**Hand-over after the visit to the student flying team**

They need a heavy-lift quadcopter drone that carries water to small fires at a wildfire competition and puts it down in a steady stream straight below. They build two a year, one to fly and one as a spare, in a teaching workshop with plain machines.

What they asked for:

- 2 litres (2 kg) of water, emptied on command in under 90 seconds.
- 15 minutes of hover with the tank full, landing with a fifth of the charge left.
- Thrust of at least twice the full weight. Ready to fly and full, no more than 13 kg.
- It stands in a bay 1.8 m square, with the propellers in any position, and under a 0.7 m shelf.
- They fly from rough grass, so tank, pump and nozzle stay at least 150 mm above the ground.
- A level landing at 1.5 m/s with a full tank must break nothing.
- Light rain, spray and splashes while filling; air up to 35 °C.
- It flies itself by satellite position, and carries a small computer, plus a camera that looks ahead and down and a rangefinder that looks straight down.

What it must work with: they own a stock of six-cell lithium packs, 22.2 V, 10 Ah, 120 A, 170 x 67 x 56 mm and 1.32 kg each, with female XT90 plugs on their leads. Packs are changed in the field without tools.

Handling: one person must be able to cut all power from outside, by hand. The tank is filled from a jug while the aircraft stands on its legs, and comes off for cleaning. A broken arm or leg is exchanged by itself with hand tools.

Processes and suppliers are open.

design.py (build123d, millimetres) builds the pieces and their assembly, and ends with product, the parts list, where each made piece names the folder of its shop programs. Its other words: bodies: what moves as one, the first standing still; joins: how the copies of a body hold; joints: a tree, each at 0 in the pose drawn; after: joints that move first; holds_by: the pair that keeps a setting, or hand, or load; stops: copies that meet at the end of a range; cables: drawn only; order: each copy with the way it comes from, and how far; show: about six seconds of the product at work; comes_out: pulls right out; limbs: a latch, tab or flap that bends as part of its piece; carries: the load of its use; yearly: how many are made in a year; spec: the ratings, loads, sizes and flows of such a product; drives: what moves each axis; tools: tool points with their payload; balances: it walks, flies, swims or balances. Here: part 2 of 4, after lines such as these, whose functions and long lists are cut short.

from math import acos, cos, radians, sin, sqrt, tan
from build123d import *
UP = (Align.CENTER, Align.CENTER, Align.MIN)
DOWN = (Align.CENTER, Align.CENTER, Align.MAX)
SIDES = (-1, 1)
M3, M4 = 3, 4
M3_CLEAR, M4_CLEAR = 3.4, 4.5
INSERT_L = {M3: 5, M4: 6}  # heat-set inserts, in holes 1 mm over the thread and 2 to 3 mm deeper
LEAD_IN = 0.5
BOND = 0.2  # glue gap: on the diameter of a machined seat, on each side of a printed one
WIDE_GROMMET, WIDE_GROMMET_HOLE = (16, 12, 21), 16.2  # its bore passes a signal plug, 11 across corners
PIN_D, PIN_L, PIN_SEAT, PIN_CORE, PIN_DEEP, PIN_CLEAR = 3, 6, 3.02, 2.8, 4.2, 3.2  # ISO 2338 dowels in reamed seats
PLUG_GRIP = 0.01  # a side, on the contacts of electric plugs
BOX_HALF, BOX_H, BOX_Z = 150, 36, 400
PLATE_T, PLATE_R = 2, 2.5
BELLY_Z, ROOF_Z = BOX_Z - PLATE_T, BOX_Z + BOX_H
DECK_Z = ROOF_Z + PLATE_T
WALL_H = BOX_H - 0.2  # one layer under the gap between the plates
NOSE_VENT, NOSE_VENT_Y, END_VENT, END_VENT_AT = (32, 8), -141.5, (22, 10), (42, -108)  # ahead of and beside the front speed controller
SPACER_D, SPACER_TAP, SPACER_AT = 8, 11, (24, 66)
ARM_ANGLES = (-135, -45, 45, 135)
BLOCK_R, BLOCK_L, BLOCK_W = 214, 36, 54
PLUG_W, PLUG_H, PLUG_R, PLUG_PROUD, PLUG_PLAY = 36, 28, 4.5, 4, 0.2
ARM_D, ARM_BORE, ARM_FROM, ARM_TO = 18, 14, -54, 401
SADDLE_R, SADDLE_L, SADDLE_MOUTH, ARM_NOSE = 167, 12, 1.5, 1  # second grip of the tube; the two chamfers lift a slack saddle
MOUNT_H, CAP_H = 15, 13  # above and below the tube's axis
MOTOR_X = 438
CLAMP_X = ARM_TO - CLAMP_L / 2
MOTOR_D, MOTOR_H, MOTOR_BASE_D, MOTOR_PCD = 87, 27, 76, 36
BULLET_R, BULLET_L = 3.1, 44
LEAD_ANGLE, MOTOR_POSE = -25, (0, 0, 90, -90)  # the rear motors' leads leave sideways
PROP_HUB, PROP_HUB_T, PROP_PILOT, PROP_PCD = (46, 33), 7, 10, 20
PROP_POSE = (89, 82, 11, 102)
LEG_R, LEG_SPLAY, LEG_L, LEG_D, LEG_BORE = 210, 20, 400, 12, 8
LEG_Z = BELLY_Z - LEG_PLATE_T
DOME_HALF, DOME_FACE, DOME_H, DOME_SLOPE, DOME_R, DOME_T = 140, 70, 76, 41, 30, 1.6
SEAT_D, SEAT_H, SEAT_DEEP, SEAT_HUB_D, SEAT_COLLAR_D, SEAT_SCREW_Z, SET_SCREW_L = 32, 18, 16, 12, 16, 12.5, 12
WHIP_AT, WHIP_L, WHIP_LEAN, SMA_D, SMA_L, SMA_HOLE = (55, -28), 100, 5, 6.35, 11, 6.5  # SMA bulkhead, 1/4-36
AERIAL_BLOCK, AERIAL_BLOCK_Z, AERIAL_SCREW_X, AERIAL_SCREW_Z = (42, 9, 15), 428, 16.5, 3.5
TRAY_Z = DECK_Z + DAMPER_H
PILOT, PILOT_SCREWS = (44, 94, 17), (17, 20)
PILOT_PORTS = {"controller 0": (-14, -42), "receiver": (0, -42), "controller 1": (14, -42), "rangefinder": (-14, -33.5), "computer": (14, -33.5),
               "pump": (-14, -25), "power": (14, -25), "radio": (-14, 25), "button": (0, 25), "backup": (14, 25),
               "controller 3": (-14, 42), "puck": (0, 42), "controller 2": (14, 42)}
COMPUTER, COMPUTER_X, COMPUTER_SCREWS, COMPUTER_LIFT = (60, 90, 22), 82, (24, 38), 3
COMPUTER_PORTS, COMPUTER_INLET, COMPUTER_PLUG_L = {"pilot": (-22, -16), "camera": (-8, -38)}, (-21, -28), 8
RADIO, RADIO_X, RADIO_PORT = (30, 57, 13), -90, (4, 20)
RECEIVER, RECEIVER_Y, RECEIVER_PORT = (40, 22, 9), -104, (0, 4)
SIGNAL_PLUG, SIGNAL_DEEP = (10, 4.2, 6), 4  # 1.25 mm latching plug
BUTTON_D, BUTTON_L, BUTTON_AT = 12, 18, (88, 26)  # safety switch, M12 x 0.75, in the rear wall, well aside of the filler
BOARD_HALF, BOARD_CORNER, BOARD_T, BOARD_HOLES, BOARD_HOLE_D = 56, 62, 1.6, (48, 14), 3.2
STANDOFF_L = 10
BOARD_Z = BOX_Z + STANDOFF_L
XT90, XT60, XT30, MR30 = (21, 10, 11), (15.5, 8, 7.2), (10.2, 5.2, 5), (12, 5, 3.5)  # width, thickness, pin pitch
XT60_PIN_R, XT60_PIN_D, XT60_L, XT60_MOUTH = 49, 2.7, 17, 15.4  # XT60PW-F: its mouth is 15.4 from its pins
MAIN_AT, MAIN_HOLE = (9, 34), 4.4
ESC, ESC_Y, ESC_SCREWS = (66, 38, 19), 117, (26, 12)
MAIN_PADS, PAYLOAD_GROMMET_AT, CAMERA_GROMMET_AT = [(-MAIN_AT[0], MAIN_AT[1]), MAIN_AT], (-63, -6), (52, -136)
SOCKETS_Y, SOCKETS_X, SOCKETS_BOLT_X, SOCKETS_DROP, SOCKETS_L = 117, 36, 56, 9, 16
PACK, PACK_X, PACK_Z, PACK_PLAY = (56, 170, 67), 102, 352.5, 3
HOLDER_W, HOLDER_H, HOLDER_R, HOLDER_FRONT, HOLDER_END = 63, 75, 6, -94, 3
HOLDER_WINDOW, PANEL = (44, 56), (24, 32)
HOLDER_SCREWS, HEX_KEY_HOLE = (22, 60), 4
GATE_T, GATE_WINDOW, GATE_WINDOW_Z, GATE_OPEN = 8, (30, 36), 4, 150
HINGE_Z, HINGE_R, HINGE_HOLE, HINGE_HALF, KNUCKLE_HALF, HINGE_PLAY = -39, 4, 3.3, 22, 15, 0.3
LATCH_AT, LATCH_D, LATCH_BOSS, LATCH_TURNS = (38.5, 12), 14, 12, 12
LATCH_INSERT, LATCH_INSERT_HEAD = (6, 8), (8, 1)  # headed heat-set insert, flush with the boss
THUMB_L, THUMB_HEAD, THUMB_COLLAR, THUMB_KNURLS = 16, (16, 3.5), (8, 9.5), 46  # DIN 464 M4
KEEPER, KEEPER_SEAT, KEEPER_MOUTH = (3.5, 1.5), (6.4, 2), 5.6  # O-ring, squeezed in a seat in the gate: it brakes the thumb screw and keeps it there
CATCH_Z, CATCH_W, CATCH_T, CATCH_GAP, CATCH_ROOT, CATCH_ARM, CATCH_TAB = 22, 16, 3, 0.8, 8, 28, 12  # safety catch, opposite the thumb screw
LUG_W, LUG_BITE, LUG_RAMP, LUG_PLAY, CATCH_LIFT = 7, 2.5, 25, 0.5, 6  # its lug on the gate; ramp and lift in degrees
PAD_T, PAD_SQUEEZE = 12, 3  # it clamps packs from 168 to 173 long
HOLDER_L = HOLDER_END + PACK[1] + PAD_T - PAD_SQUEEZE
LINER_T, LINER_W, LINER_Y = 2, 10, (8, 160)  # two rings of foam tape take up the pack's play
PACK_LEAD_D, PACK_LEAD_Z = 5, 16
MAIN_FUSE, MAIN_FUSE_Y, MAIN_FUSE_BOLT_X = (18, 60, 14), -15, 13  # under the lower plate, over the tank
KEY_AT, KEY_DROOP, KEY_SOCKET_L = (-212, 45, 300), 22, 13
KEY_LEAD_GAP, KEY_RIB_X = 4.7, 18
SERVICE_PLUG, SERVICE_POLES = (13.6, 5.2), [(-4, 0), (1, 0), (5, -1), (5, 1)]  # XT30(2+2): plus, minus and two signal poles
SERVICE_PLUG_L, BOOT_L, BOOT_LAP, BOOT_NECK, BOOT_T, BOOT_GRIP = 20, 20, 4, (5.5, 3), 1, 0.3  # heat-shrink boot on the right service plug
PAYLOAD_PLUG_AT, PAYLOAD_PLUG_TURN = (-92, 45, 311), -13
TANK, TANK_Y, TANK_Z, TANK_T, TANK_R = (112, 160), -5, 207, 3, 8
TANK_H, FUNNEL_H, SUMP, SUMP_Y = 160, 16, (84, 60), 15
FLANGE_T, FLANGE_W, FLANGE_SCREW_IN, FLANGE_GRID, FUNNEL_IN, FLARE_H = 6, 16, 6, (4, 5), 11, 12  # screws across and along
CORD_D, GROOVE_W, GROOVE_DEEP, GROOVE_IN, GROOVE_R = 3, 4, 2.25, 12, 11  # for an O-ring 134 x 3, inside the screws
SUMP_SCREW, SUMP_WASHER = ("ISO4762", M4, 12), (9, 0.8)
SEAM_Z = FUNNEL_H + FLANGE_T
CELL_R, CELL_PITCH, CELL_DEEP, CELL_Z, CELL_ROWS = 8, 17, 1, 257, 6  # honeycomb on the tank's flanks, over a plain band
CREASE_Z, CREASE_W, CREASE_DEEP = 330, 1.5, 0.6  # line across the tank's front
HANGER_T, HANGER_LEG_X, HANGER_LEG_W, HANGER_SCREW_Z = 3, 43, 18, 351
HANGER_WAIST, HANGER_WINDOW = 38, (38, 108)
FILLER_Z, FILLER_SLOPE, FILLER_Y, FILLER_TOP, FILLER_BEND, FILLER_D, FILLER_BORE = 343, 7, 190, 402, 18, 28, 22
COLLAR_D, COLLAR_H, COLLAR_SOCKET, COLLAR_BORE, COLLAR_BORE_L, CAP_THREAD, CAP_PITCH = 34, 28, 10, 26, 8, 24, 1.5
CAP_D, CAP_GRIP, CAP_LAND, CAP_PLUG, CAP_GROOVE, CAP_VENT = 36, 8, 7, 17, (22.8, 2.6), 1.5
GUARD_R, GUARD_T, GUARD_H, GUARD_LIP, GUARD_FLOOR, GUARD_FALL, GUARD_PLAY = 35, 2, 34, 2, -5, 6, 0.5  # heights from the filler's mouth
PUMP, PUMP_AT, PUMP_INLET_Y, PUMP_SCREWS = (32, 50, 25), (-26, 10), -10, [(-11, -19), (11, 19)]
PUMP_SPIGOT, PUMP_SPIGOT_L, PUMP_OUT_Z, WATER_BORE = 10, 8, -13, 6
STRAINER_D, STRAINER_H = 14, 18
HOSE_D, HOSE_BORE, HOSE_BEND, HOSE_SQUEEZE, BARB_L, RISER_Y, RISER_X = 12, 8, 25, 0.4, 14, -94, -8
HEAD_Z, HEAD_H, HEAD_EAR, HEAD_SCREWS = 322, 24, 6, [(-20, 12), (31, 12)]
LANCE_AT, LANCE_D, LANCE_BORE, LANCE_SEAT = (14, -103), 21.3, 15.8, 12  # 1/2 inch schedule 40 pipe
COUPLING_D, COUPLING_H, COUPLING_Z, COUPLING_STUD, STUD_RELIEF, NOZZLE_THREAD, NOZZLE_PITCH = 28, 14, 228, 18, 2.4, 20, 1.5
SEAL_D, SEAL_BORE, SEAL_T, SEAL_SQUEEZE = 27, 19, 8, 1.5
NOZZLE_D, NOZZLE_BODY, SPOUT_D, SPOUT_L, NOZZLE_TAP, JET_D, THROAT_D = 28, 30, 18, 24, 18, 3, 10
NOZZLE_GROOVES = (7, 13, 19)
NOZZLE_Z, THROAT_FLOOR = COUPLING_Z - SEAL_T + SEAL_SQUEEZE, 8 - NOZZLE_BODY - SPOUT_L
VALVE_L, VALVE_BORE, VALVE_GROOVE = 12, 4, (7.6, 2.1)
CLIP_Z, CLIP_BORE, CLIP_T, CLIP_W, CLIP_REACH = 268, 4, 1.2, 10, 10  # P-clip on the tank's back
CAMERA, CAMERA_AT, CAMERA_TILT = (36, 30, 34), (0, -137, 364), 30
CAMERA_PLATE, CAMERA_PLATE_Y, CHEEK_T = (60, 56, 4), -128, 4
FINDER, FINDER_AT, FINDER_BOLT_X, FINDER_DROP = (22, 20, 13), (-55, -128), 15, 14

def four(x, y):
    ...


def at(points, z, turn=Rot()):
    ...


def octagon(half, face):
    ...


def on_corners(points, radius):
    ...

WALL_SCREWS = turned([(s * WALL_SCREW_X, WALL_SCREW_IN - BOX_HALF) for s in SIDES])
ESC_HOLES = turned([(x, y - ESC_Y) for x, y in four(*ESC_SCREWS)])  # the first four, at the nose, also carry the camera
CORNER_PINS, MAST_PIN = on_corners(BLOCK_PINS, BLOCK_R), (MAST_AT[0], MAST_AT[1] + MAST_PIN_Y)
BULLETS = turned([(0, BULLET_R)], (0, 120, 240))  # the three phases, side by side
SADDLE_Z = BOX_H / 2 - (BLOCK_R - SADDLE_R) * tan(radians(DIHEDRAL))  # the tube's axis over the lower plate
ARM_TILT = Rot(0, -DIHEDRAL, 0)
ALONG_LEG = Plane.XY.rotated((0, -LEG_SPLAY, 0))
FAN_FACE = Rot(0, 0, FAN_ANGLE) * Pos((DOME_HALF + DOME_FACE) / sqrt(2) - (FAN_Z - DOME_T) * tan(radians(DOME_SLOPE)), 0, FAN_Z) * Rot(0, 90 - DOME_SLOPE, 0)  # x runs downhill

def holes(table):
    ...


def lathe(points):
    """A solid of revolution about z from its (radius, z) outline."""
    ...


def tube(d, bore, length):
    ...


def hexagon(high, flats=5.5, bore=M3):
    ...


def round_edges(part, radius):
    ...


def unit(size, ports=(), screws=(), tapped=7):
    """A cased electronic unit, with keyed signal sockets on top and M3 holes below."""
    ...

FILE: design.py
def make_radio():
    with BuildPart() as radio:
        add(unit(RADIO, [RADIO_PORT]))
        with Locations(Pos(0, -RADIO[1] / 2, RADIO[2] / 2) * Rot(90, 0, 0)):
            Cylinder(SMA_D / 2, 9, align=UP)
    return radio.part


def make_receiver():
    return unit(RECEIVER, [RECEIVER_PORT])


def make_arming_button():
    barrel = BUTTON_D / 2
    return lathe([(0, -BUTTON_L), (barrel - 1, -BUTTON_L), (barrel - 1, -10), (barrel, -10), (barrel, 0), (7, 0), (7, 0.8), (6.3, 1.5), (4.5, 1.5), (4.5, 2.5), (0, 3)])


def make_button_nut():
    return hexagon(3, 14, BUTTON_D)


def make_camera_bracket():
    """Origin under the lower plate, over the camera's pivot."""
    w, deep, t = CAMERA_PLATE
    middle, drop = CAMERA_PLATE_Y - CAMERA_AT[1], BELLY_Z - CAMERA_AT[2]
    with BuildPart() as bracket:
        with Locations((0, middle)):
            Box(w, deep, t, align=DOWN)
        with Locations((0, middle - deep / 2 + 2.8, -t - 3)):
            Box(w, 5.6, t + 6.5, align=UP)  # lip round the plate's edge
        fillet(bracket.edges().filter_by(Axis.Z).group_by(Axis.Y)[0], 2)
        for side in SIDES:
            with BuildSketch(Plane.YZ.offset(side * CAMERA[0] / 2)):
                Polygon((-17, -t), (-11, -drop), (11, -drop), (17, -t), align=None)
                with Locations((0, -drop)):
                    Circle(11)
                    Circle(M3_CLEAR / 2, mode=Mode.SUBTRACT)
            extrude(amount=side * CHEEK_T)
        with Locations([(x, y - CAMERA_AT[1]) for x, y in ESC_HOLES[:4]]):
            Cylinder(M3_CLEAR / 2, t, align=DOWN, mode=Mode.SUBTRACT)
        with Locations((0, NOSE_VENT_Y - CAMERA_AT[1])):
            Box(*NOSE_VENT, t, align=DOWN, mode=Mode.SUBTRACT)
    return bracket.part


def make_camera():
    """Looks along -y."""
    with BuildPart() as camera:
        Box(*CAMERA)
        fillet(camera.edges().filter_by(Axis.X), 6)
        with Locations(Plane.XZ.offset(CAMERA[1] / 2)):
            add(lathe([(0, 0), (11, 0), (11, 9), (9, 9), (8, 7), (0, 8)]))
        for side in SIDES:
            with Locations(Pos(side * CAMERA[0] / 2, 0, 0) * Rot(0, side * 90, 0)):
                Cylinder(M3 / 2, 6, align=DOWN, mode=Mode.SUBTRACT)
    return camera.part


def make_finder_bracket():
    with BuildPart() as bracket:
        with BuildSketch():
            SlotCenterToCenter(2 * FINDER_BOLT_X, 10)
            Rectangle(*FINDER[:2])
            add(holes({M3_CLEAR: [(s * FINDER_BOLT_X, 0) for s in SIDES], WIDE_GROMMET[1]: [(0, 0)]}), mode=Mode.SUBTRACT)
        extrude(amount=FINDER_DROP)
        with Locations((0, 0, FINDER_DROP)):
            Box(WIDE_GROMMET[2] + 1, 2 * FINDER[1], 2.5, align=DOWN, mode=Mode.SUBTRACT)  # room for the grommet
    return bracket.part


def make_rangefinder():
    with BuildPart() as finder:
        with BuildSketch():
            SlotCenterToCenter(2 * FINDER_BOLT_X, 9)
            add(holes({M3_CLEAR: [(s * FINDER_BOLT_X, 0) for s in SIDES]}), mode=Mode.SUBTRACT)
        extrude(amount=-2.5)
        with BuildSketch():
            RectangleRounded(*FINDER[:2], 4)
        extrude(amount=-FINDER[2])
        with Locations([(s * 5, 0, -FINDER[2]) for s in SIDES]):
            Cylinder(4, 2, mode=Mode.SUBTRACT)  # lenses
    return finder.part


# ---- Power

def board_outline():
    return octagon(BOARD_HALF, BOARD_CORNER * sqrt(2) - BOARD_HALF)


XT60_PINS = on_corners([(0, s * XT60[2] / 2) for s in SIDES], XT60_PIN_R)


def make_power_board():
    with BuildPart() as board:
        with BuildSketch():
            Polygon(*board_outline(), align=None)
            add(holes({BOARD_HOLE_D: four(*BOARD_HOLES), MAIN_HOLE: MAIN_PADS, XT60_PIN_D: XT60_PINS}), mode=Mode.SUBTRACT)
        extrude(amount=BOARD_T)
    return board.part


def keyed(size, inset=0):
    """Section of an XT plug: the two corners at its minus pole (+x) are cut, so that it fits one way only."""
    w, t = size[0] / 2 - inset, size[1] / 2 - inset
    with BuildSketch() as sketch:
        Polygon((-w, -t), (w - t / 2, -t), (w, -t / 2), (w, t / 2), (w - t / 2, t), (-w, t), align=None)
    return sketch.sketch


def xt_socket(size, length):
    """Mouth on z = 0, body below."""
    with BuildPart() as socket:
        extrude(keyed(size), amount=-length)
        extrude(keyed(size, 1), amount=-0.7 * size[1], mode=Mode.SUBTRACT)
    return socket.part


def xt_plug(size, length):
    with BuildPart() as plug:
        extrude(keyed(size), amount=length)
        extrude(keyed(size, 1 - PLUG_GRIP), amount=-0.7 * size[1])
        with Locations([(0, s * size[1] / 2, length * k / 4) for s in SIDES for k in (1, 2, 3)]):
            Box(size[0] / 2, 1, 1, mode=Mode.SUBTRACT)  # grip
    return plug.part


def make_board_socket():
    with BuildPart() as socket:
        add(xt_socket(XT60, XT60_L))
        with Locations([Pos(s * XT60[2] / 2, 0, -XT60_MOUTH) * Rot(-90, 0, 0) for s in SIDES]):
            Cylinder(XT60_PIN_D / 2 - 0.1, XT60[1] / 2 + 3, align=UP)
    return socket.part


def make_controller_plug():
    return xt_plug(XT60, 10)


def make_computer_plug():
    return xt_plug(XT30, COMPUTER_PLUG_L)


def make_pack_socket():
    """The female half, on the pack's live leads."""
    return xt_socket(XT90, 18)


def make_pack_plug():
    """The male half, in the airframe."""
    return xt_plug(XT90, SOCKETS_L + 4)


def make_key_socket():
    """A male half, like the airframe's other two, and poled against them: a third pack that is put on it by mistake is not shorted, and lowers the board's voltage."""
    return xt_plug(XT90, KEY_SOCKET_L)


def make_arming_key():
    """The female half, bridged. It can't mate with a pack's lead, which is female too."""
    return xt_socket(XT90, 18)


def make_service_plug():
    return xt_socket(SERVICE_PLUG, SERVICE_PLUG_L)


def make_service_boot():
    """Origin on the plug's back; it narrows toward the leads. Drawn into the plug that it is shrunk on."""
    with BuildPart() as boot:
        for inset, mode in ((-BOOT_T, Mode.ADD), (BOOT_GRIP, Mode.SUBTRACT)):
            extrude(keyed(SERVICE_PLUG, inset), amount=BOOT_LAP, mode=mode)
            loft([keyed(SERVICE_PLUG, inset), Plane.XY.offset(-BOOT_L) * keyed(BOOT_NECK, inset)], mode=mode)
    return boot.part


def make_payload_socket():
    return xt_socket(MR30, 14)


def make_payload_plug():
    return xt_plug(MR30, 10)


def make_fuse_holder():
    return lathe([(0, 0), (3, 0), (4.5, 5), (4.5, 14), (5.2, 14), (5.2, 19), (4.5, 19), (4.5, 27), (3, 32), (0, 32)])


def make_bullet_set():
    """Three mated bullet pairs in their sleeves."""
    with BuildPart() as bullets:
        with Locations(BULLETS):
            Cylinder(2.8, BULLET_L)
    return bullets.part


def make_bullet_wrap():
    with BuildPart() as wrap:
        with BuildSketch():
            with Locations(BULLETS):
                Circle(3.5)
            with Locations(BULLETS):
                Circle(2.8, mode=Mode.SUBTRACT)
            Circle(1, mode=Mode.SUBTRACT)
        extrude(amount=10, both=True)
    return wrap.part


def make_speed_controller():
    with BuildPart() as esc:
        add(unit(ESC, screws=four(*ESC_SCREWS), tapped=8))
        with Locations((0, 0, ESC[2])):
            with GridLocations(0, 4, 1, 8):
                Box(ESC[0], 2, 5, align=DOWN, mode=Mode.SUBTRACT)  # fins
    return esc.part


def socket_place(side):
    return Pos(side * SOCKETS_X, SOCKETS_L / 2 + 2, -SOCKETS_DROP) * Rot(90, 0, 180)


def make_socket_holder():
    with BuildPart() as holder:
        Box(2 * SOCKETS_X + XT90[0] + 6, SOCKETS_L, SOCKETS_DROP + XT90[1] / 2 + 3, align=DOWN)
        with BuildSketch():
            SlotCenterToCenter(2 * SOCKETS_BOLT_X, 12)
            add(holes({M3_CLEAR: [(s * SOCKETS_BOLT_X, 0) for s in SIDES]}), mode=Mode.SUBTRACT)
        extrude(amount=-4)
        for side in SIDES:
            extrude(socket_place(side) * keyed(XT90, -BOND), amount=SOCKETS_L + 4, mode=Mode.SUBTRACT)
        with Locations((0, 0, -4)):
            Box(2 * SOCKETS_X - XT90[0] - 6, SOCKETS_L, 20, align=DOWN, mode=Mode.SUBTRACT)
    return holder.part


def make_pack():
    with BuildPart() as pack:
        with BuildSketch(Plane.XZ):
            RectangleRounded(PACK[0], PACK[2], 5)
        extrude(amount=-PACK[1])
        chamfer(pack.faces().filter_by(Axis.Y).edges(), 1.5)
        with Locations((0, PACK[1], -8)):
            Box(20, 12, 6, mode=Mode.SUBTRACT)  # balance and thermistor socket
    return pack.part


def make_pack_panel():
    with BuildPart() as panel:
        with BuildSketch(Plane.XZ):
            RectangleRounded(*PANEL, 1)
        extrude(amount=0.8)
    return panel.part


def make_main_fuse():
    """Origin on its mounting face; its cover opens downward."""
    with BuildPart() as fuse:
        Box(*MAIN_FUSE, align=DOWN)
        chamfer(fuse.faces().sort_by(Axis.Z)[0].edges(), 2)
        with BuildSketch():
            SlotCenterToCenter(2 * MAIN_FUSE_BOLT_X, 10)
            add(holes({M3_CLEAR: [(s * MAIN_FUSE_BOLT_X, 0) for s in SIDES]}), mode=Mode.SUBTRACT)
        extrude(amount=-4)
    return fuse.part


LATCH = Pos(LATCH_AT[0], 0, LATCH_AT[1]) * Rot(-90, 0, 0)


def latch_outline():
    with BuildSketch() as sketch:
        with Locations(LATCH_AT):
            Circle(LATCH_D / 2)
            Rectangle(LATCH_AT[0] - HOLDER_W / 2 + 1, LATCH_D, align=(Align.MAX, Align.CENTER))
    return sketch.sketch


def make_pack_holder():
    """A sleeve along y, the same print on both sides; the origin is the middle of its front face.
    The eye of its sprung catch drops over the gate's lug, and holds the pack alone at 15 g (160 N, 9 MPa); a finger lifts it with 10 N."""
    top, roof, hinge_y = HOLDER_H / 2, BELLY_Z - PACK_Z, HOLDER_L + GATE_T / 2
    flank, root, tip = -HOLDER_W / 2, HOLDER_L - CATCH_ARM, HOLDER_L + GATE_T + CATCH_TAB
    inner, outer = flank - CATCH_GAP, flank - CATCH_GAP - CATCH_T
    bosses = [(x, y - HOLDER_FRONT) for x, y in four(*HOLDER_SCREWS)]
    with BuildPart() as holder:
        with BuildSketch(Plane.XZ):
            RectangleRounded(HOLDER_W, HOLDER_H, HOLDER_R)
        extrude(amount=-HOLDER_L)
        chamfer(holder.faces().sort_by(Axis.Y)[0].edges(), 1.5)
        with Locations([(x, y, top - 1) for x, y in bosses]):
            Cylinder(6, roof - top + 1, align=UP)
        with Locations([(s * KEY_RIB_X, KEY_AT[1] - HOLDER_FRONT, top - 1) for s in SIDES]):
            Box(6, 3 * PACK_LEAD_D, roof - KEY_LEAD_GAP - top + 1, align=UP)  # ribs that grip the key's leads against the plate
        with BuildSketch(Plane.XZ.offset(-HOLDER_L)):  # boss for the thumb screw
            add(latch_outline())
        extrude(amount=LATCH_BOSS)
        with BuildSketch(Plane.XY.offset(CATCH_Z)):  # catch, with a lead-in at its tip
            Polygon((flank, root - CATCH_ROOT - CATCH_T), (flank, root), (inner, root + CATCH_GAP), (inner, tip - CATCH_T), (inner - CATCH_T / 2, tip), (outer, tip), (outer, root - CATCH_ROOT), align=None)
        extrude(amount=CATCH_W / 2, both=True)
        with BuildSketch(Plane.YZ.offset(inner)):  # its eye
            with Locations((HOLDER_L + GATE_T / 2, CATCH_Z)):
                RectangleRounded(GATE_T + 2 * LUG_PLAY, LUG_W + 2 * LUG_PLAY, LUG_PLAY)
        extrude(amount=-CATCH_T, mode=Mode.SUBTRACT)
        with BuildSketch(Plane.YZ.offset(KNUCKLE_HALF + HINGE_PLAY), Plane.YZ.offset(-HINGE_HALF)):  # knuckles
            Polygon((hinge_y, HINGE_Z - HINGE_R), (hinge_y, HINGE_Z + HINGE_R), (HOLDER_L - 24, HINGE_Z + HINGE_R), (HOLDER_L - 24, -top), (HOLDER_L - 6, HINGE_Z - HINGE_R), align=None)
            with Locations((hinge_y, HINGE_Z)):
                Circle(HINGE_R)
                Circle(HINGE_HOLE / 2, mode=Mode.SUBTRACT)
        extrude(amount=HINGE_HALF - KNUCKLE_HALF - HINGE_PLAY)
        with BuildSketch(Plane.XZ.offset(-HOLDER_END)):
            RectangleRounded(PACK[0] + PACK_PLAY, PACK[2] + PACK_PLAY, 4)
        extrude(amount=-HOLDER_L, mode=Mode.SUBTRACT)
        with BuildSketch(Plane.XZ.offset(1.5 - HOLDER_L)):  # lead-in
            RectangleRounded(PACK[0] + PACK_PLAY, PACK[2] + PACK_PLAY, 4)
        extrude(amount=-1.5, taper=-30, mode=Mode.SUBTRACT)
        with BuildSketch(Plane.XZ):
            RectangleRounded(*HOLDER_WINDOW, 12)
        extrude(amount=-HOLDER_END, mode=Mode.SUBTRACT)
        with BuildSketch():
            with Locations((0, -HOLDER_FRONT)):
                with GridLocations(0, 2 * ESC_SCREWS[0], 1, 3):
                    RectangleRounded(28, 28, 8)  # cooling windows
                for across in ESC_Y - PACK_X - ESC_SCREWS[1], ESC_Y - PACK_X + ESC_SCREWS[1]:
                    with Locations(four(across, ESC_SCREWS[0])):
                        Circle(HEX_KEY_HOLE / 2)  # a key reaches the speed controller's screws
        extrude(amount=top, both=True, mode=Mode.SUBTRACT)
        with Locations(at(bosses, roof)):
            Cylinder((M4 + 1) / 2, INSERT_L[M4] + 3, align=DOWN, mode=Mode.SUBTRACT)
        with Locations(Pos(0, HOLDER_L, 0) * LATCH):
            CounterBoreHole(LATCH_INSERT[0] / 2, LATCH_INSERT_HEAD[0] / 2 + BOND, LATCH_INSERT_HEAD[1], LATCH_INSERT[1] + 2)
    return holder.part


def make_pack_gate():
    """Hinged under the holder's mouth; open, it hangs below the pack's way out. Pushed shut, it latches in the holder's catch.
    The thumb screw then clamps its ear on the head of the insert, so that tightening puts no pull on the insert's seat."""
    low, hinge = HINGE_Z + HINGE_R + 0.5, (GATE_T / 2, HINGE_Z)
    edge, lug = -HOLDER_W / 2, CATCH_GAP + LUG_BITE
    with BuildPart() as gate:
        with BuildSketch(Plane.XZ):
            with Locations((0, low)):
                RectangleRounded(HOLDER_W, HOLDER_H / 2 - low, HOLDER_R, align=(Align.CENTER, Align.MIN))
            with Locations((0, GATE_WINDOW_Z)):
                RectangleRounded(*GATE_WINDOW, 8, mode=Mode.SUBTRACT)  # passes the pack's leads with their socket
        extrude(amount=-GATE_T)
        with BuildSketch(Plane.XZ):
            add(latch_outline())
        extrude(amount=-GATE_T)
        with BuildSketch(Plane.XY.offset(CATCH_Z)):  # lug: a ramp in front, square behind
            Polygon((edge, 0), (edge, GATE_T), (edge - lug, GATE_T), (edge - lug, lug / tan(radians(LUG_RAMP))), align=None)
        extrude(amount=LUG_W / 2, both=True)
        with BuildSketch(Plane.YZ):
            with Locations(hinge):
                Circle(HINGE_R)
                Rectangle(GATE_T, 2 * HINGE_R, align=(Align.CENTER, Align.MIN))
            with Locations(Pos(*hinge) * Rot(0, 0, GATE_OPEN) * Pos(0, -HOLDER_H / 2 - HINGE_Z)):
                Rectangle(2 * HINGE_R, HINGE_R, align=(Align.MAX, Align.MAX))  # heel, which stops under the holder
            with Locations(hinge):
                Circle(HINGE_HOLE / 2, mode=Mode.SUBTRACT)
        extrude(amount=KNUCKLE_HALF, both=True)
        with Locations(LATCH):
            Cylinder(M4_CLEAR / 2, GATE_T, align=UP, mode=Mode.SUBTRACT)
        with BuildSketch(Plane.XZ.offset(-GATE_T / 2)):  # the keeper ring snaps in from the side
            with Locations(LATCH_AT):
                Circle(KEEPER_SEAT[0] / 2)
                Rectangle(LATCH_D, KEEPER_MOUTH, align=(Align.MIN, Align.CENTER))
        extrude(amount=KEEPER_SEAT[1] / 2, both=True, mode=Mode.SUBTRACT)
    return gate.part


def make_gate_insert():
    (d, length), (head, t) = LATCH_INSERT, LATCH_INSERT_HEAD
    return lathe([(M4 / 2, 0), (head / 2, 0), (head / 2, -t), (d / 2, -t), (d / 2, -length), (M4 / 2, -length)])


def make_pack_liner():
    """Drawn at its free thickness."""
    with BuildPart() as liner:
        with BuildSketch(Plane.XZ):
            RectangleRounded(PACK[0] + PACK_PLAY, PACK[2] + PACK_PLAY, 4)
            RectangleRounded(PACK[0] + PACK_PLAY - 2 * LINER_T, PACK[2] + PACK_PLAY - 2 * LINER_T, 4 - LINER_T, mode=Mode.SUBTRACT)
        extrude(amount=-LINER_W)
    return liner.part


def make_gate_screw():
    with BuildPart() as screw:
        with Locations((0, 0, THUMB_COLLAR[1])):
            Cylinder(THUMB_HEAD[0] / 2, THUMB_HEAD[1], align=DOWN)
            chamfer(screw.edges(), 0.4)
            with PolarLocations(THUMB_HEAD[0] / 2, THUMB_KNURLS):
                Box(0.6, 0.6, THUMB_HEAD[1], rotation=(0, 0, 45), align=DOWN, mode=Mode.SUBTRACT)
        Cylinder(THUMB_COLLAR[0] / 2, THUMB_COLLAR[1], align=UP)
        Cylinder(M4 / 2, THUMB_L, align=DOWN)
        chamfer(screw.faces().sort_by(Axis.Z)[0].edges(), 0.4)
    return screw.part


def make_gate_pad():
    """Foam, drawn at its free thickness."""
    with BuildPart() as pad:
        with BuildSketch():
            RectangleRounded(PACK[0] - 2, PACK[2] - 2, 4)
            with Locations((0, GATE_WINDOW_Z)):
                RectangleRounded(*GATE_WINDOW, 8, mode=Mode.SUBTRACT)
        extrude(amount=PAD_T)
    return pad.part


# ---- Water payload

HANGER_DROP = BELLY_Z - HANGER_SCREW_Z


def hanger_flat(reach):
    """The hanger's plan, with legs that run out to y = +-reach."""
    outer, inner, end = HANGER_LEG_X + HANGER_LEG_W / 2, HANGER_LEG_X - HANGER_LEG_W / 2, TANK[1] / 2
    quarter = [(HANGER_WAIST, 34), (outer, 52), (outer, reach), (inner, reach), (inner, end - HANGER_T - 0.5)]
    half = [(x, -y) for x, y in reversed(quarter)] + quarter
    with BuildSketch() as sketch:
        Polygon(*half, *[(-x, -y) for x, y in half], align=None)
        with Locations((0, -TANK_Y)):
            RectangleRounded(*HANGER_WINDOW, 8, mode=Mode.SUBTRACT)
            add(holes({M4_CLEAR: four(*SPACER_AT)}), mode=Mode.SUBTRACT)
    return sketch.sketch


def make_hanger():
    """Origin on its upper face, over the tank's middle; the bends have an inside radius of one thickness."""
    end, t = TANK[1] / 2, HANGER_T
    with BuildPart() as hanger:
        with BuildSketch(Plane.YZ):
            with Locations((0, -end)):
                RectangleRounded(2 * (end + t), 2 * end, 2 * t)
                RectangleRounded(2 * end, 2 * (end - t), t, mode=Mode.SUBTRACT)
        extrude(amount=TANK[0], both=True)
        extrude(hanger_flat(end + t), amount=-HANGER_DROP - HANGER_LEG_W / 2, mode=Mode.INTERSECT)
        with BuildSketch(Plane.XZ):
            with Locations([(s * HANGER_LEG_X, -HANGER_DROP) for s in SIDES]):
                Circle(M4_CLEAR / 2)
        extrude(amount=TANK[1], both=True, mode=Mode.SUBTRACT)
    return hanger.part


def tank_plan(inset):
    """Near the outside its corners follow the tank's, further in the O-ring's."""
    with BuildSketch() as sketch:
        RectangleRounded(TANK[0] - 2 * inset, TANK[1] - 2 * inset, TANK_R - inset if inset < TANK_R else GROOVE_R + GROOVE_IN - inset)
    return sketch.sketch


def filler_neck(d):
    """Climbs from the tank's back to behind the frame's edge, and turns upright there."""
    start, y = TANK[1] / 2, FILLER_Y - TANK_Y
    slope = Vector(0, cos(radians(FILLER_SLOPE)), sin(radians(FILLER_SLOPE)))
    root = Vector(0, start, FILLER_Z - TANK_Z)
    with BuildPart() as neck:
        with BuildLine() as way:
            FilletPolyline(root - slope * 2 * TANK_T, root + slope * ((y - start) / slope.Y), (0, y, FILLER_TOP - COLLAR_H + COLLAR_SOCKET - TANK_Z), radius=FILLER_BEND)
        with BuildSketch(Plane(root - slope * 2 * TANK_T, x_dir=(1, 0, 0), z_dir=slope)):
            Circle(d / 2)
        sweep(path=way.wire())
    return neck.part


def guard_plan(inset):
    """Round toward the frame, square and open behind."""
    r = GUARD_R - inset
    with BuildSketch() as sketch:
        Circle(r)
        Rectangle(2 * r, GUARD_R, align=(Align.CENTER, Align.MIN))
    return sketch.sketch


def splash_guard():
    """A scoop round the filler, whose mouth is the origin. Its high side screens the rear wall and the packs' plugs, and its floor sheds what is spilt behind the aircraft.
    The collar is bedded in its cup; fingers have 15 round the cap."""
    floor, cup = Plane.XY.rotated((-GUARD_FALL, 0, 0)).offset(GUARD_FLOOR), COLLAR_D / 2 + GUARD_PLAY
    with BuildPart() as guard:
        extrude(guard_plan(0), amount=GUARD_H, both=True)
        split(bisect_by=floor.offset(-GUARD_T))
        with Locations((0, 0, GUARD_FLOOR - GUARD_T)):
            Cylinder(cup + GUARD_T, COLLAR_H + GUARD_FLOOR + GUARD_T, align=DOWN)
        with BuildSketch(Plane.YZ):
            Polygon((0, GUARD_H), (GUARD_R, GUARD_LIP), (GUARD_R, GUARD_H), align=None)
        extrude(amount=GUARD_R, both=True, mode=Mode.SUBTRACT)
        add(split(extrude(guard_plan(GUARD_T), amount=GUARD_H, both=True, mode=Mode.PRIVATE), floor, mode=Mode.PRIVATE), mode=Mode.SUBTRACT)
        with Locations((0, 0, -COLLAR_H - GUARD_PLAY)):
            Cylinder(cup, COLLAR_H, align=UP, mode=Mode.SUBTRACT)
    return guard.part


FRONT = Plane.XZ.offset(TANK[1] / 2)
REAR = Plane((0, TANK[1] / 2, 0), x_dir=(-1, 0, 0), z_dir=(0, 1, 0))
CLIP_SEAT = REAR.location * Pos(HANGER_LEG_X, CLIP_Z - TANK_Z)
TANK_M4 = [face.location * Pos(s * HANGER_LEG_X, HANGER_SCREW_Z - TANK_Z) for face in (FRONT, REAR) for s in SIDES] + [CLIP_SEAT]
TANK_M3 = [FRONT.location * Pos(x, HEAD_Z + z - TANK_Z) for x, z in HEAD_SCREWS]
SUMP_M3 = [Pos(PUMP_AT[0] + x, PUMP_AT[1] + y - TANK_Y) * Rot(180, 0, 0) for x, y in PUMP_SCREWS]
FLANGE_XS, FLANGE_YS = ([(size - 2 * FLANGE_SCREW_IN) * (k / (count - 1) - 0.5) for k in range(count)] for size, count in zip(TANK, FLANGE_GRID))
FLANGE_SCREWS = [(x, y) for x in FLANGE_XS for y in FLANGE_YS if x in (FLANGE_XS[0], FLANGE_XS[-1]) or y in (FLANGE_YS[0], FLANGE_YS[-1])]
SEAM_M4 = at(FLANGE_SCREWS, SEAM_Z, Rot(180, 0, 0))

def make_tank():
    """Open below, for its powder, its sealing coat and cleaning. Origin under the sump, on the centre line. With 2 litres in it, water shows in the neck."""
    cells = [((column - 4) * CELL_PITCH * sqrt(3) / 2, CELL_Z - TANK_Z + (row + column % 2 / 2) * CELL_PITCH) for column in range(9) for row in range(CELL_ROWS - column % 2)]
    flare, back, under = SEAM_Z + FLARE_H, TANK[1] / 2, FILLER_Z - TANK_Z - FILLER_BORE / 2
    with BuildPart() as room:
        loft([Plane.XY.offset(SEAM_Z + TANK_T) * tank_plan(FLANGE_W), Plane.XY.offset(flare) * tank_plan(TANK_T)])
        extrude(Plane.XY.offset(SEAM_Z) * tank_plan(FLANGE_W), amount=TANK_T)
        extrude(Plane.XY.offset(flare) * tank_plan(TANK_T), amount=TANK_H - TANK_T - flare)
        with BuildSketch(Plane.XZ.offset(25)):  # baffle, open at the floor and the roof
            with Locations((0, TANK_H / 2 + 15)):
                Rectangle(TANK[0], TANK_H - 60)
                with GridLocations(32, 32, 3, 3):
                    Circle(8, mode=Mode.SUBTRACT)
        extrude(amount=2, mode=Mode.SUBTRACT)
        with Locations(TANK_M4 + TANK_M3 + SEAM_M4):
            Cylinder(5.2, 11.5, align=DOWN, mode=Mode.SUBTRACT)  # blind bosses
    with BuildPart() as tank:
        extrude(Plane.XY.offset(SEAM_Z) * tank_plan(0), amount=TANK_H - SEAM_Z)
        chamfer(tank.faces().sort_by(Axis.Z)[-1].edges(), 2)
        with Locations(FRONT.location * Pos(0, CREASE_Z - TANK_Z)):
            Box(TANK[0], CREASE_W, CREASE_DEEP, align=DOWN, mode=Mode.SUBTRACT)
        add(filler_neck(FILLER_D))
        with Locations((0, FILLER_Y - TANK_Y, FILLER_TOP - TANK_Z)):
            add(splash_guard())
        with BuildSketch(Plane.YZ):  # gusset under the neck
            Polygon((back, under - 35), (back + 50, under + 5), (back, under), align=None)
        extrude(amount=TANK_T / 2, both=True)
        add(room.part, mode=Mode.SUBTRACT)
        add(filler_neck(FILLER_BORE), mode=Mode.SUBTRACT)
        for side in SIDES:
            with BuildSketch(Plane.YZ.offset(side * TANK[0] / 2)):
                with Locations(cells):
                    RegularPolygon(CELL_R, 6)
            extrude(amount=-side * CELL_DEEP, mode=Mode.SUBTRACT)
        for thread, places in ((M4, TANK_M4 + SEAM_M4), (M3, TANK_M3)):
            with Locations(places):
                Cylinder((thread + 1) / 2, INSERT_L[thread] + 3, align=DOWN, mode=Mode.SUBTRACT)
    return tank.part


def funnel(wall, inset):
    with BuildPart() as body:
        with BuildSketch(Plane.XY.offset(wall)):
            with Locations((0, SUMP_Y)):
                RectangleRounded(SUMP[0] - 2 * wall, SUMP[1] - 2 * wall, TANK_R - wall)
        with BuildSketch(Plane.XY.offset(FUNNEL_H + wall)):
            add(tank_plan(inset))
        loft()
    return body.part


def make_sump():
    """The tank's floor, with the pump under it. Its flange seats on the tank and its inserts, so the groove alone sets the O-ring's squeeze."""
    with BuildPart() as room:
        add(funnel(TANK_T, FLANGE_W))
        extrude(Plane.XY.offset(FUNNEL_H + TANK_T) * tank_plan(FLANGE_W), amount=FLANGE_T)
        with Locations(SUMP_M3):
            Cylinder(4.5, 11, align=DOWN, mode=Mode.SUBTRACT)  # blind bosses
    with BuildPart() as sump:
        add(funnel(0, FUNNEL_IN))
        extrude(Plane.XY.offset(FUNNEL_H) * tank_plan(0), amount=FLANGE_T)
        add(room.part, mode=Mode.SUBTRACT)
        with BuildSketch(Plane.XY.offset(SEAM_Z)):
            add(tank_plan(GROOVE_IN - GROOVE_W / 2))
            add(tank_plan(GROOVE_IN + GROOVE_W / 2), mode=Mode.SUBTRACT)
        extrude(amount=-GROOVE_DEEP, mode=Mode.SUBTRACT)
        extrude(Plane.XY.offset(FUNNEL_H) * holes({M4_CLEAR: FLANGE_SCREWS}), amount=FLANGE_T, mode=Mode.SUBTRACT)
        with Locations(SUMP_M3):
            Cylinder((M3 + 1) / 2, INSERT_L[M3] + 3, align=DOWN, mode=Mode.SUBTRACT)
        with Locations((PUMP_AT[0], PUMP_AT[1] + PUMP_INLET_Y - TANK_Y)):
            Cylinder(PUMP_SPIGOT / 2 + 0.2, 2 * TANK_T, align=UP, mode=Mode.SUBTRACT)
    return sump.part


def make_sump_gasket():
    """An O-ring as it lies in its groove, drawn at its free thickness. Squeezed by a quarter, it presses with 1.3 N a millimetre, 40 N a screw."""
    way = tank_plan(GROOVE_IN).wire()
    with BuildPart() as gasket:
        with BuildSketch(Plane(way @ 0, z_dir=way % 0)):
            Circle(CORD_D / 2)
        sweep(path=way)
    return gasket.part


def make_sump_screw():
    """Origin under its captive washer, which bears on the nylon with 8 MPa at 0.3 N m."""
    d, t = SUMP_WASHER
    with BuildPart() as screw:
        with Locations((0, 0, t)):
            add(make_screw(*SUMP_SCREW))
        Cylinder(d / 2, t, align=UP)
    return screw.part


def make_strainer():
    """Pushed on the pump's inlet; the 0.4 mm mesh in its windows is not drawn."""
    bore = PUMP_SPIGOT / 2 - 0.04
    with BuildPart() as strainer:
        add(lathe([(bore, 0), (STRAINER_D / 2, 0), (STRAINER_D / 2, STRAINER_H), (0, STRAINER_H), (0, STRAINER_H - 2), (bore, STRAINER_H - 2)]))
        with Locations((0, 0, PUMP_SPIGOT_L - TANK_T)):
            with PolarLocations(STRAINER_D / 2, 4):
                Box(STRAINER_D / 2, 5, STRAINER_H - PUMP_SPIGOT_L + 1, align=UP, mode=Mode.SUBTRACT)
    return strainer.part


def make_filler_collar():
    """Bonded over the neck's end; origin on the mouth. Below the O-ring's bore it is tapped M24 x 1.5."""
    r, bore, socket, floor = COLLAR_D / 2, COLLAR_BORE / 2, FILLER_D / 2 + BOND, COLLAR_SOCKET - COLLAR_H
    return lathe([(bore + 1, 0), (r - LEAD_IN, 0), (r, -LEAD_IN), (r, -COLLAR_H), (socket + LEAD_IN, -COLLAR_H), (socket, LEAD_IN - COLLAR_H), (socket, floor),
                  (CAP_THREAD / 2, floor), (CAP_THREAD / 2, -COLLAR_BORE_L), (bore, -COLLAR_BORE_L), (bore, -1)])


def make_filler_cap():
    """Origin on the collar's rim; it screws in, seals by its O-ring, and a vent runs through it."""
    land, stud, groove, width = COLLAR_BORE / 2 - 0.1, CAP_THREAD / 2, CAP_GROOVE[0] / 2, CAP_GROOVE[1]
    return lathe([(CAP_VENT / 2, -CAP_PLUG), (stud - 1, -CAP_PLUG), (stud, 1 - CAP_PLUG), (stud, -CAP_LAND - STUD_RELIEF), (stud - 1.1, -CAP_LAND - STUD_RELIEF),
                  (stud - 1.1, -CAP_LAND), (land, -CAP_LAND), (land, -(CAP_LAND + width) / 2), (groove, -(CAP_LAND + width) / 2),
                  (groove, (width - CAP_LAND) / 2), (land, (width - CAP_LAND) / 2), (land, 0), (CAP_D / 2, 0), (CAP_D / 2, CAP_GRIP - 1),
                  (CAP_D / 2 - 1, CAP_GRIP), (CAP_VENT / 2, CAP_GRIP)])


def make_lead_clip():
    """Origin under its screw; it takes the pull of the hanging leads."""
    r = CLIP_BORE / 2 + CLIP_T
    with BuildPart() as clip:
        with BuildSketch(Plane.XZ):
            with Locations((CLIP_REACH, 0)):
                Rectangle(CLIP_REACH + CLIP_W / 2, 2 * CLIP_T, align=(Align.MAX, Align.MIN))
            with Locations((CLIP_REACH, r)):
                Circle(r)
                Circle(CLIP_BORE / 2, mode=Mode.SUBTRACT)
        extrude(amount=CLIP_W / 2, both=True)
        fillet(clip.edges().filter_by(Axis.Z).group_by(Axis.X)[0], 4)
        Hole(2.2)
    return clip.part


def barb():
    return lathe([(0, 0), (HOSE_BORE / 2, 0), (HOSE_BORE / 2, BARB_L - 4), (HOSE_BORE / 2 + 0.4, BARB_L - 4), (HOSE_BORE / 2 - 0.1, BARB_L), (0, BARB_L)])


def make_pump():
    """Origin on its mounting face; the inlet points up, the outlet along -y."""
    outlet = Pos(0, -PUMP[1] / 2, PUMP_OUT_Z) * Rot(90, 0, 0)
    with BuildPart() as pump:
        Box(*PUMP, align=DOWN)
        fillet(pump.edges().filter_by(Axis.Z), 3)
        with Locations((0, -2, PUMP_OUT_Z)):
            Box(PUMP[0] + 2, 1, PUMP[2] - 6, mode=Mode.SUBTRACT)  # seam between head and motor
            Box(PUMP[0] - 2, 1, PUMP[2] - 6)
        with Locations(outlet):
            add(barb())
        with Locations((0, PUMP_INLET_Y)):
            Cylinder(PUMP_SPIGOT / 2, PUMP_SPIGOT_L, align=UP)
            add(lathe([(5.3, 0), (5.3, -1.15), (7.4, -1.15), (7.4, 0)]), mode=Mode.SUBTRACT)  # O-ring groove
            with Locations((0, 0, PUMP_OUT_Z - WATER_BORE / 2 - 1)):
                Cylinder(WATER_BORE / 2 + 0.5, PUMP[2] + PUMP_SPIGOT_L, align=UP, mode=Mode.SUBTRACT)
        with Locations(outlet):
            Cylinder(WATER_BORE / 2 - 0.2, PUMP[1] + 2 * PUMP_INLET_Y, mode=Mode.SUBTRACT)
        with Locations(PUMP_SCREWS):
            Cylinder(M3_CLEAR / 2, PUMP[2], align=DOWN, mode=Mode.SUBTRACT)
    return pump.part


HOSE_START = Vector(PUMP_AT[0], PUMP_AT[1] - PUMP[1] / 2, TANK_Z + PUMP_OUT_Z)


def make_riser_hose():
    """From the pump's outlet, its origin, up the tank's front to the lance head."""
    y, x, top = RISER_Y - HOSE_START.Y, RISER_X - HOSE_START.X, HEAD_Z - HOSE_START.Z
    with BuildPart() as hose:
        with BuildLine() as way:
            FilletPolyline((0, 0, 0), (0, y, 0), (0, y, HOSE_BEND + 12), (x, y, top - BARB_L - 8), (x, y, top), radius=HOSE_BEND)
        with BuildSketch(Plane.XZ):
            Circle(HOSE_D / 2)
            Circle(HOSE_BORE / 2, mode=Mode.SUBTRACT)
        sweep(path=way.wire())
    return hose.part


def make_hose_clip():
    """Spring band: pliers on its two ears, which point to -y, open it to 14 and slide it over the barb."""
    bore = HOSE_D / 2 - HOSE_SQUEEZE
    with BuildPart() as clip:
        with BuildSketch():
            Circle(bore + 0.8)
            with PolarLocations(bore, 2, -120, 120):
                Rectangle(6, 0.8, align=(Align.MIN, Align.CENTER))
            Circle(bore, mode=Mode.SUBTRACT)
        extrude(amount=8)
    return clip.part


def make_lance_head():
    """Leads the water from the hose's barb across into the lance. Origin on the tank's front, at the head's underside."""
    wall_y = TANK_Y - TANK[1] / 2
    lance, riser = (LANCE_AT[0], LANCE_AT[1] - wall_y), (RISER_X, RISER_Y - wall_y)
    cross_z = HEAD_H - 7
    with BuildPart() as head:
        with BuildSketch():
            with Locations(lance):
                Circle(LANCE_D / 2 + 2.5)
            Polygon((riser[0] - 7, 0), (riser[0] - 7, riser[1] - 6), (lance[0] - 4, lance[1] - 10), (lance[0] + 11, lance[1]), (lance[0] + 11, 0), align=None)
        extrude(amount=HEAD_H)
        with BuildSketch(Plane.XZ):
            with Locations(((HEAD_SCREWS[0][0] + HEAD_SCREWS[1][0]) / 2, HEAD_SCREWS[0][1])):
                SlotCenterToCenter(HEAD_SCREWS[1][0] - HEAD_SCREWS[0][0], 10)
            add(holes({M3_CLEAR: HEAD_SCREWS}), mode=Mode.SUBTRACT)
        extrude(amount=HEAD_EAR)
        with Locations(Pos(*riser) * Rot(180, 0, 0)):
            add(barb())
        with Locations((*riser, -BARB_L)):
            Cylinder(WATER_BORE / 2 - 0.2, BARB_L + cross_z + 3.5, align=UP, mode=Mode.SUBTRACT)
        with Locations(lance):
            Cylinder(LANCE_D / 2 + BOND, LANCE_SEAT, align=UP, mode=Mode.SUBTRACT)
            Cylinder(LANCE_BORE / 2, cross_z + 4, align=UP, mode=Mode.SUBTRACT)
        chamfer(round_edges(head.part, LANCE_D / 2 + BOND).group_by(Axis.Z)[0], LEAD_IN)
        way = Vector(lance) - Vector(riser)
        with BuildSketch(Plane((*riser, cross_z), z_dir=way)):
            Circle(WATER_BORE / 2)
        extrude(amount=way.length, mode=Mode.SUBTRACT)
    return head.part


LANCE_Z = COUPLING_Z + COUPLING_H - LANCE_SEAT + 1
LANCE_L = HEAD_Z + LANCE_SEAT - LANCE_Z


def make_lance():
    return tube(LANCE_D, LANCE_BORE, LANCE_L)


def make_lance_coupling():
    """Cement socket above, M20 x 1.5 stud below; origin on the shoulder."""
    stud, r, socket, floor = NOZZLE_THREAD / 2, COUPLING_D / 2, (LANCE_D + BOND) / 2, LANCE_Z - COUPLING_Z
    return lathe([(THROAT_D / 2, -COUPLING_STUD), (stud - 1, -COUPLING_STUD), (stud, 1 - COUPLING_STUD), (stud, -STUD_RELIEF), (stud - 1.1, -STUD_RELIEF), (stud - 1.1, 0),
                  (r - 1, 0), (r, 1), (r, COUPLING_H - 2), (r - 2, COUPLING_H), (socket + LEAD_IN, COUPLING_H), (socket, COUPLING_H - LEAD_IN), (socket, floor), (THROAT_D / 2, floor)])


def make_nozzle_seal():
    """Drawn at its free thickness; the nozzle, screwed on by hand, squeezes it by a fifth. It is stretched over the stud, and stays there."""
    return tube(SEAL_D, SEAL_BORE, SEAL_T)


def make_nozzle():
    """Origin on its sealing face; the jet points down."""
    r, spout, tip, core = NOZZLE_D / 2, SPOUT_D / 2, -NOZZLE_BODY - SPOUT_L, (NOZZLE_THREAD - NOZZLE_PITCH) / 2
    grooves = [p for z in NOZZLE_GROOVES for p in ((r, -z), (r - 0.8, -z), (r - 0.8, -z - 2), (r, -z - 2))]
    return lathe([(NOZZLE_THREAD / 2, 0), (r - 1, 0), (r, -1), *grooves, (r, 2 - NOZZLE_BODY), (r - 2, -NOZZLE_BODY), (spout, -NOZZLE_BODY), (spout, tip + 1), (spout - 1, tip),
                  (JET_D / 2, tip), (JET_D / 2, THROAT_FLOOR), (THROAT_D / 2, THROAT_FLOOR), (THROAT_D / 2, -NOZZLE_TAP - 4 - LEAD_IN),
                  (THROAT_D / 2 + LEAD_IN, -NOZZLE_TAP - 4), (core, -NOZZLE_TAP - 4), (core, -NOZZLE_TAP), (NOZZLE_THREAD / 2, -NOZZLE_TAP)])


def make_drip_valve():
    """Drawn open. It opens at 0.07 bar, four times the full tank's head, so the lance can't siphon once the pump stops."""
    r, groove, low, high = THROAT_D / 2 - 0.1, VALVE_GROOVE[0] / 2, (VALVE_L - VALVE_GROOVE[1]) / 2, (VALVE_L + VALVE_GROOVE[1]) / 2
    return lathe([(VALVE_BORE / 2, 0), (r - LEAD_IN, 0), (r, LEAD_IN), (r, low), (groove, low), (groove, high), (r, high), (r, VALVE_L),
                  (VALVE_BORE / 2 + 1.5, VALVE_L), (VALVE_BORE / 2, VALVE_L - 2)])


# ---- Standard parts

def make_screw(standard, d, length):
    head, high, key = {("ISO4762", M3): (5.5, 3, 2.5), ("ISO4762", M4): (7, 4, 3), ("ISO7380", M3): (5.7, 1.65, 2), ("ISO7380", M4): (7.6, 2.2, 2.5)}[standard, d]
    crown = [(head / 2, 0.9 * high), (0.45 * head, high)] if standard == "ISO4762" else [(head / 2, 0.15 * high), (0.45 * head, 0.42 * high), (0.22 * head, high)]
    with BuildPart() as screw:
        add(lathe([(0, -length), (0.38 * d, -length), (d / 2, 0.12 * d - length), (d / 2, 0), (head / 2, 0), *crown, (0, high)]))
        with BuildSketch(Plane.XY.offset(high)):
            RegularPolygon(key / 2, 6, major_radius=False)
        extrude(amount=-0.55 * high, mode=Mode.SUBTRACT)
    return screw.part


def make_set_screw():
    with BuildPart() as screw:
        add(lathe([(0, -SET_SCREW_L), (1.15, -SET_SCREW_L), (M3 / 2, 0.35 - SET_SCREW_L), (M3 / 2, 0), (0, 0)]))
        with BuildSketch():
            RegularPolygon(0.75, 6, major_radius=False)
        extrude(amount=-0.39 * SET_SCREW_L, mode=Mode.SUBTRACT)
    return screw.part


def make_dowel():
    return lathe([(0, 0), (0.4 * PIN_D, 0), (PIN_D / 2, 0.3), (PIN_D / 2, PIN_L - 0.3), (0.4 * PIN_D, PIN_L), (0, PIN_L)])


def make_lock_nut():
    with BuildPart() as nut:
        add(hexagon(2.4))
        add(lathe([(M3 / 2, 2.4), (2.6, 2.4), (2.6, 3.5), (2.2, 4), (M3 / 2, 4)]))
    return nut.part


def make_standoff():
    with BuildPart() as standoff:
        Cylinder(3.25, STANDOFF_L, align=UP)
        chamfer(standoff.edges().filter_by(GeomType.CIRCLE), 0.44)
        add(hexagon(STANDOFF_L), mode=Mode.INTERSECT)
    return standoff.part


def make_computer_spacer():
    return tube(6, 3.2, COMPUTER_LIFT)


def make_insert(d):
    return lathe([(d / 2, 0), (d / 2 + 0.5, 0), (d / 2 + 0.5, -INSERT_L[d]), (d / 2, -INSERT_L[d])])


def make_grommet(hole, bore, flange, panel=PLATE_T):
    """The panel lies from z = 0 down."""
    with BuildPart() as grommet:
        with Locations((0, 0, 1), (0, 0, -panel - 1)):
            Cylinder(flange / 2, 2)
        fillet(grommet.edges(), 0.8)
        Cylinder(hole / 2, panel, align=DOWN)
        Cylinder(bore / 2, 20, mode=Mode.SUBTRACT)
        fillet(round_edges(grommet.part, bore / 2), 0.4)
    return grommet.part


def make_o_ring(bore, cord):
    with BuildPart() as o_ring:
        Torus((bore + cord) / 2, cord / 2)
    return o_ring.part


# ---- Places

def each(frames, places):
    return [frame * place for frame in frames for place in places]


FLIP, ALONG_X = Rot(180, 0, 0), Rot(0, 90, 0)
QUARTERS = [Rot(0, 0, 90 * k) for k in range(4)]  # nose, right, tail, left
CORNERS = [Rot(0, 0, a) for a in ARM_ANGLES]  # front left, front right, rear right, rear left
BLOCKS = each(CORNERS, [Pos(BLOCK_R, 0, BOX_Z + BOX_H / 2)])
SADDLES = each(CORNERS, [Pos(SADDLE_R, 0, BOX_Z + SADDLE_Z)])
ARMS = each(BLOCKS, [ARM_TILT])
CLAMPS = each(ARMS, [Pos(CLAMP_X, 0, 0)])
MOTORS = each(ARMS, [Pos(MOTOR_X, 0, MOUNT_H)])
ROTORS = [motor * Rot(0, 0, angle) for motor, angle in zip(MOTORS, PROP_POSE)]
PROPS = each(ROTORS, [Pos(0, 0, MOTOR_H + PROP_HUB_T / 2)])
STATORS = [motor * Rot(0, 0, angle) for motor, angle in zip(MOTORS, MOTOR_POSE)]
BULLET_SETS = (each(ARMS[:2], [Plane((MOTOR_X + 12, -9, -14), x_dir=(0.3, 0.9, 0), z_dir=(0.9, -0.3, -0.25)).location])
               + each(ARMS[2:], [Plane.YZ.offset(ARM_TO - 2).location]))  # hanging in front, tucked into the tube behind
FITTINGS = each(CORNERS, [Pos(LEG_R, 0, LEG_Z)])
LEGS = each(FITTINGS, [ALONG_LEG.location])
WALLS = each(QUARTERS, [Pos(0, -BOX_HALF, BOX_Z)])
ESCS = each(QUARTERS, [Pos(0, -ESC_Y, BOX_Z)])
BOARD_SOCKETS = each(CORNERS, [Pos(XT60_PIN_R + XT60_MOUTH, 0, BOARD_Z + BOARD_T + XT60[1] / 2) * Plane.YZ.location * Rot(0, 0, 180)])
HOLDERS = [Pos(s * PACK_X, HOLDER_FRONT, PACK_Z) for s in SIDES]
PACKS = each(HOLDERS, [Pos(0, HOLDER_END, 0)])
GATES = each(HOLDERS, [Pos(0, HOLDER_L, 0)])
LATCHES = each(GATES, [LATCH])
HINGES = [gate * Pos(0, GATE_T / 2, HINGE_Z) * Rot(0, side * 90, 0) for gate, side in zip(GATES, SIDES)]  # z points outboard
SOCKET_HOLDER, MAIN_FUSE_PLACE = Pos(0, SOCKETS_Y, BELLY_Z), Pos(0, MAIN_FUSE_Y, BELLY_Z)
PACK_SOCKETS = [SOCKET_HOLDER * socket_place(s) for s in SIDES]
KEY = Pos(KEY_AT) * Rot(0, 90 - KEY_DROOP, 0) * Rot(0, 0, 105)  # z points to its leads
TANK_PLACE = Pos(0, TANK_Y, TANK_Z)
FILLER_CAP = Pos(0, FILLER_Y, FILLER_TOP)
PAYLOAD_PLUG = Pos(PAYLOAD_PLUG_AT) * Rot(0, 0, PAYLOAD_PLUG_TURN) * Rot(-90, 0, 0)
HOOD = Pos(0, 0, DECK_Z) * FAN_FACE
FAN = HOOD * Pos(0, 0, -DOME_T) * FLIP
DOWELS = each(ARMS, [Pos(0, 0, PLUG_H / 2 - PIN_L - LEAD_IN)]) + at(CORNER_PINS, BOX_Z + PIN_DEEP - PIN_L) + at([MAST_PIN], DECK_Z + PIN_DEEP - PIN_L)
PUMP_PLACE, LEAD_CLIP = Pos(*PUMP_AT, TANK_Z), TANK_PLACE * CLIP_SEAT
WHIP_INSIDE = Pos(*WHIP_AT, DECK_Z + DOME_H - DOME_T) * FLIP
NOSE_BLOCK = Pos(0, -BOX_HALF, AERIAL_BLOCK_Z)
NOSE_SCREWS = [NOSE_BLOCK * Pos(s * AERIAL_SCREW_X, 0, AERIAL_SCREW_Z) * Rot(90, 0, 0) for s in SIDES]
CAMERA_PLACE = Pos(CAMERA_AT) * Rot(CAMERA_TILT, 0, 0)
PILOT_PLACE = Pos(0, 0, TRAY_Z + PLATE_T)
COMPUTER_PLACE = Pos(COMPUTER_X, 0, DECK_Z + COMPUTER_LIFT)
COMPUTER_PLUG = COMPUTER_PLACE * Pos(*COMPUTER_INLET, COMPUTER[2])
RADIO_PLACE, RECEIVER_PLACE = Pos(RADIO_X, 0, DECK_Z), Pos(0, RECEIVER_Y, DECK_Z)
SIGNAL_PLUGS = [(name, place * Pos(x, y, size[2] - SIGNAL_DEEP)) for name, place, size, ports in (
    ("Flight controller-1", PILOT_PLACE, PILOT, PILOT_PORTS.values()), ("Computer-1", COMPUTER_PLACE, COMPUTER, COMPUTER_PORTS.values()),
    ("Radio-1", RADIO_PLACE, RADIO, [RADIO_PORT]), ("Receiver-1", RECEIVER_PLACE, RECEIVER, [RECEIVER_PORT])) for x, y in ports]
BUTTON = WALLS[2] * Pos(BUTTON_AT[0], 0, BUTTON_AT[1]) * Rot(90, 0, 0)
SERVICE_PLUGS = [Pos(-38, 46, 152) * FLIP, Pos(-16, 46, 152) * FLIP]  # behind the pump, clear of the grass
BOOT, FUSE = SERVICE_PLUGS[1] * Pos(0, 0, -SERVICE_PLUG_L), Pos(-65, 66, 229)

WALL_INSERTS = at(WALL_SCREWS, BOX_Z, FLIP) + at(WALL_SCREWS, BOX_Z + WALL_H)
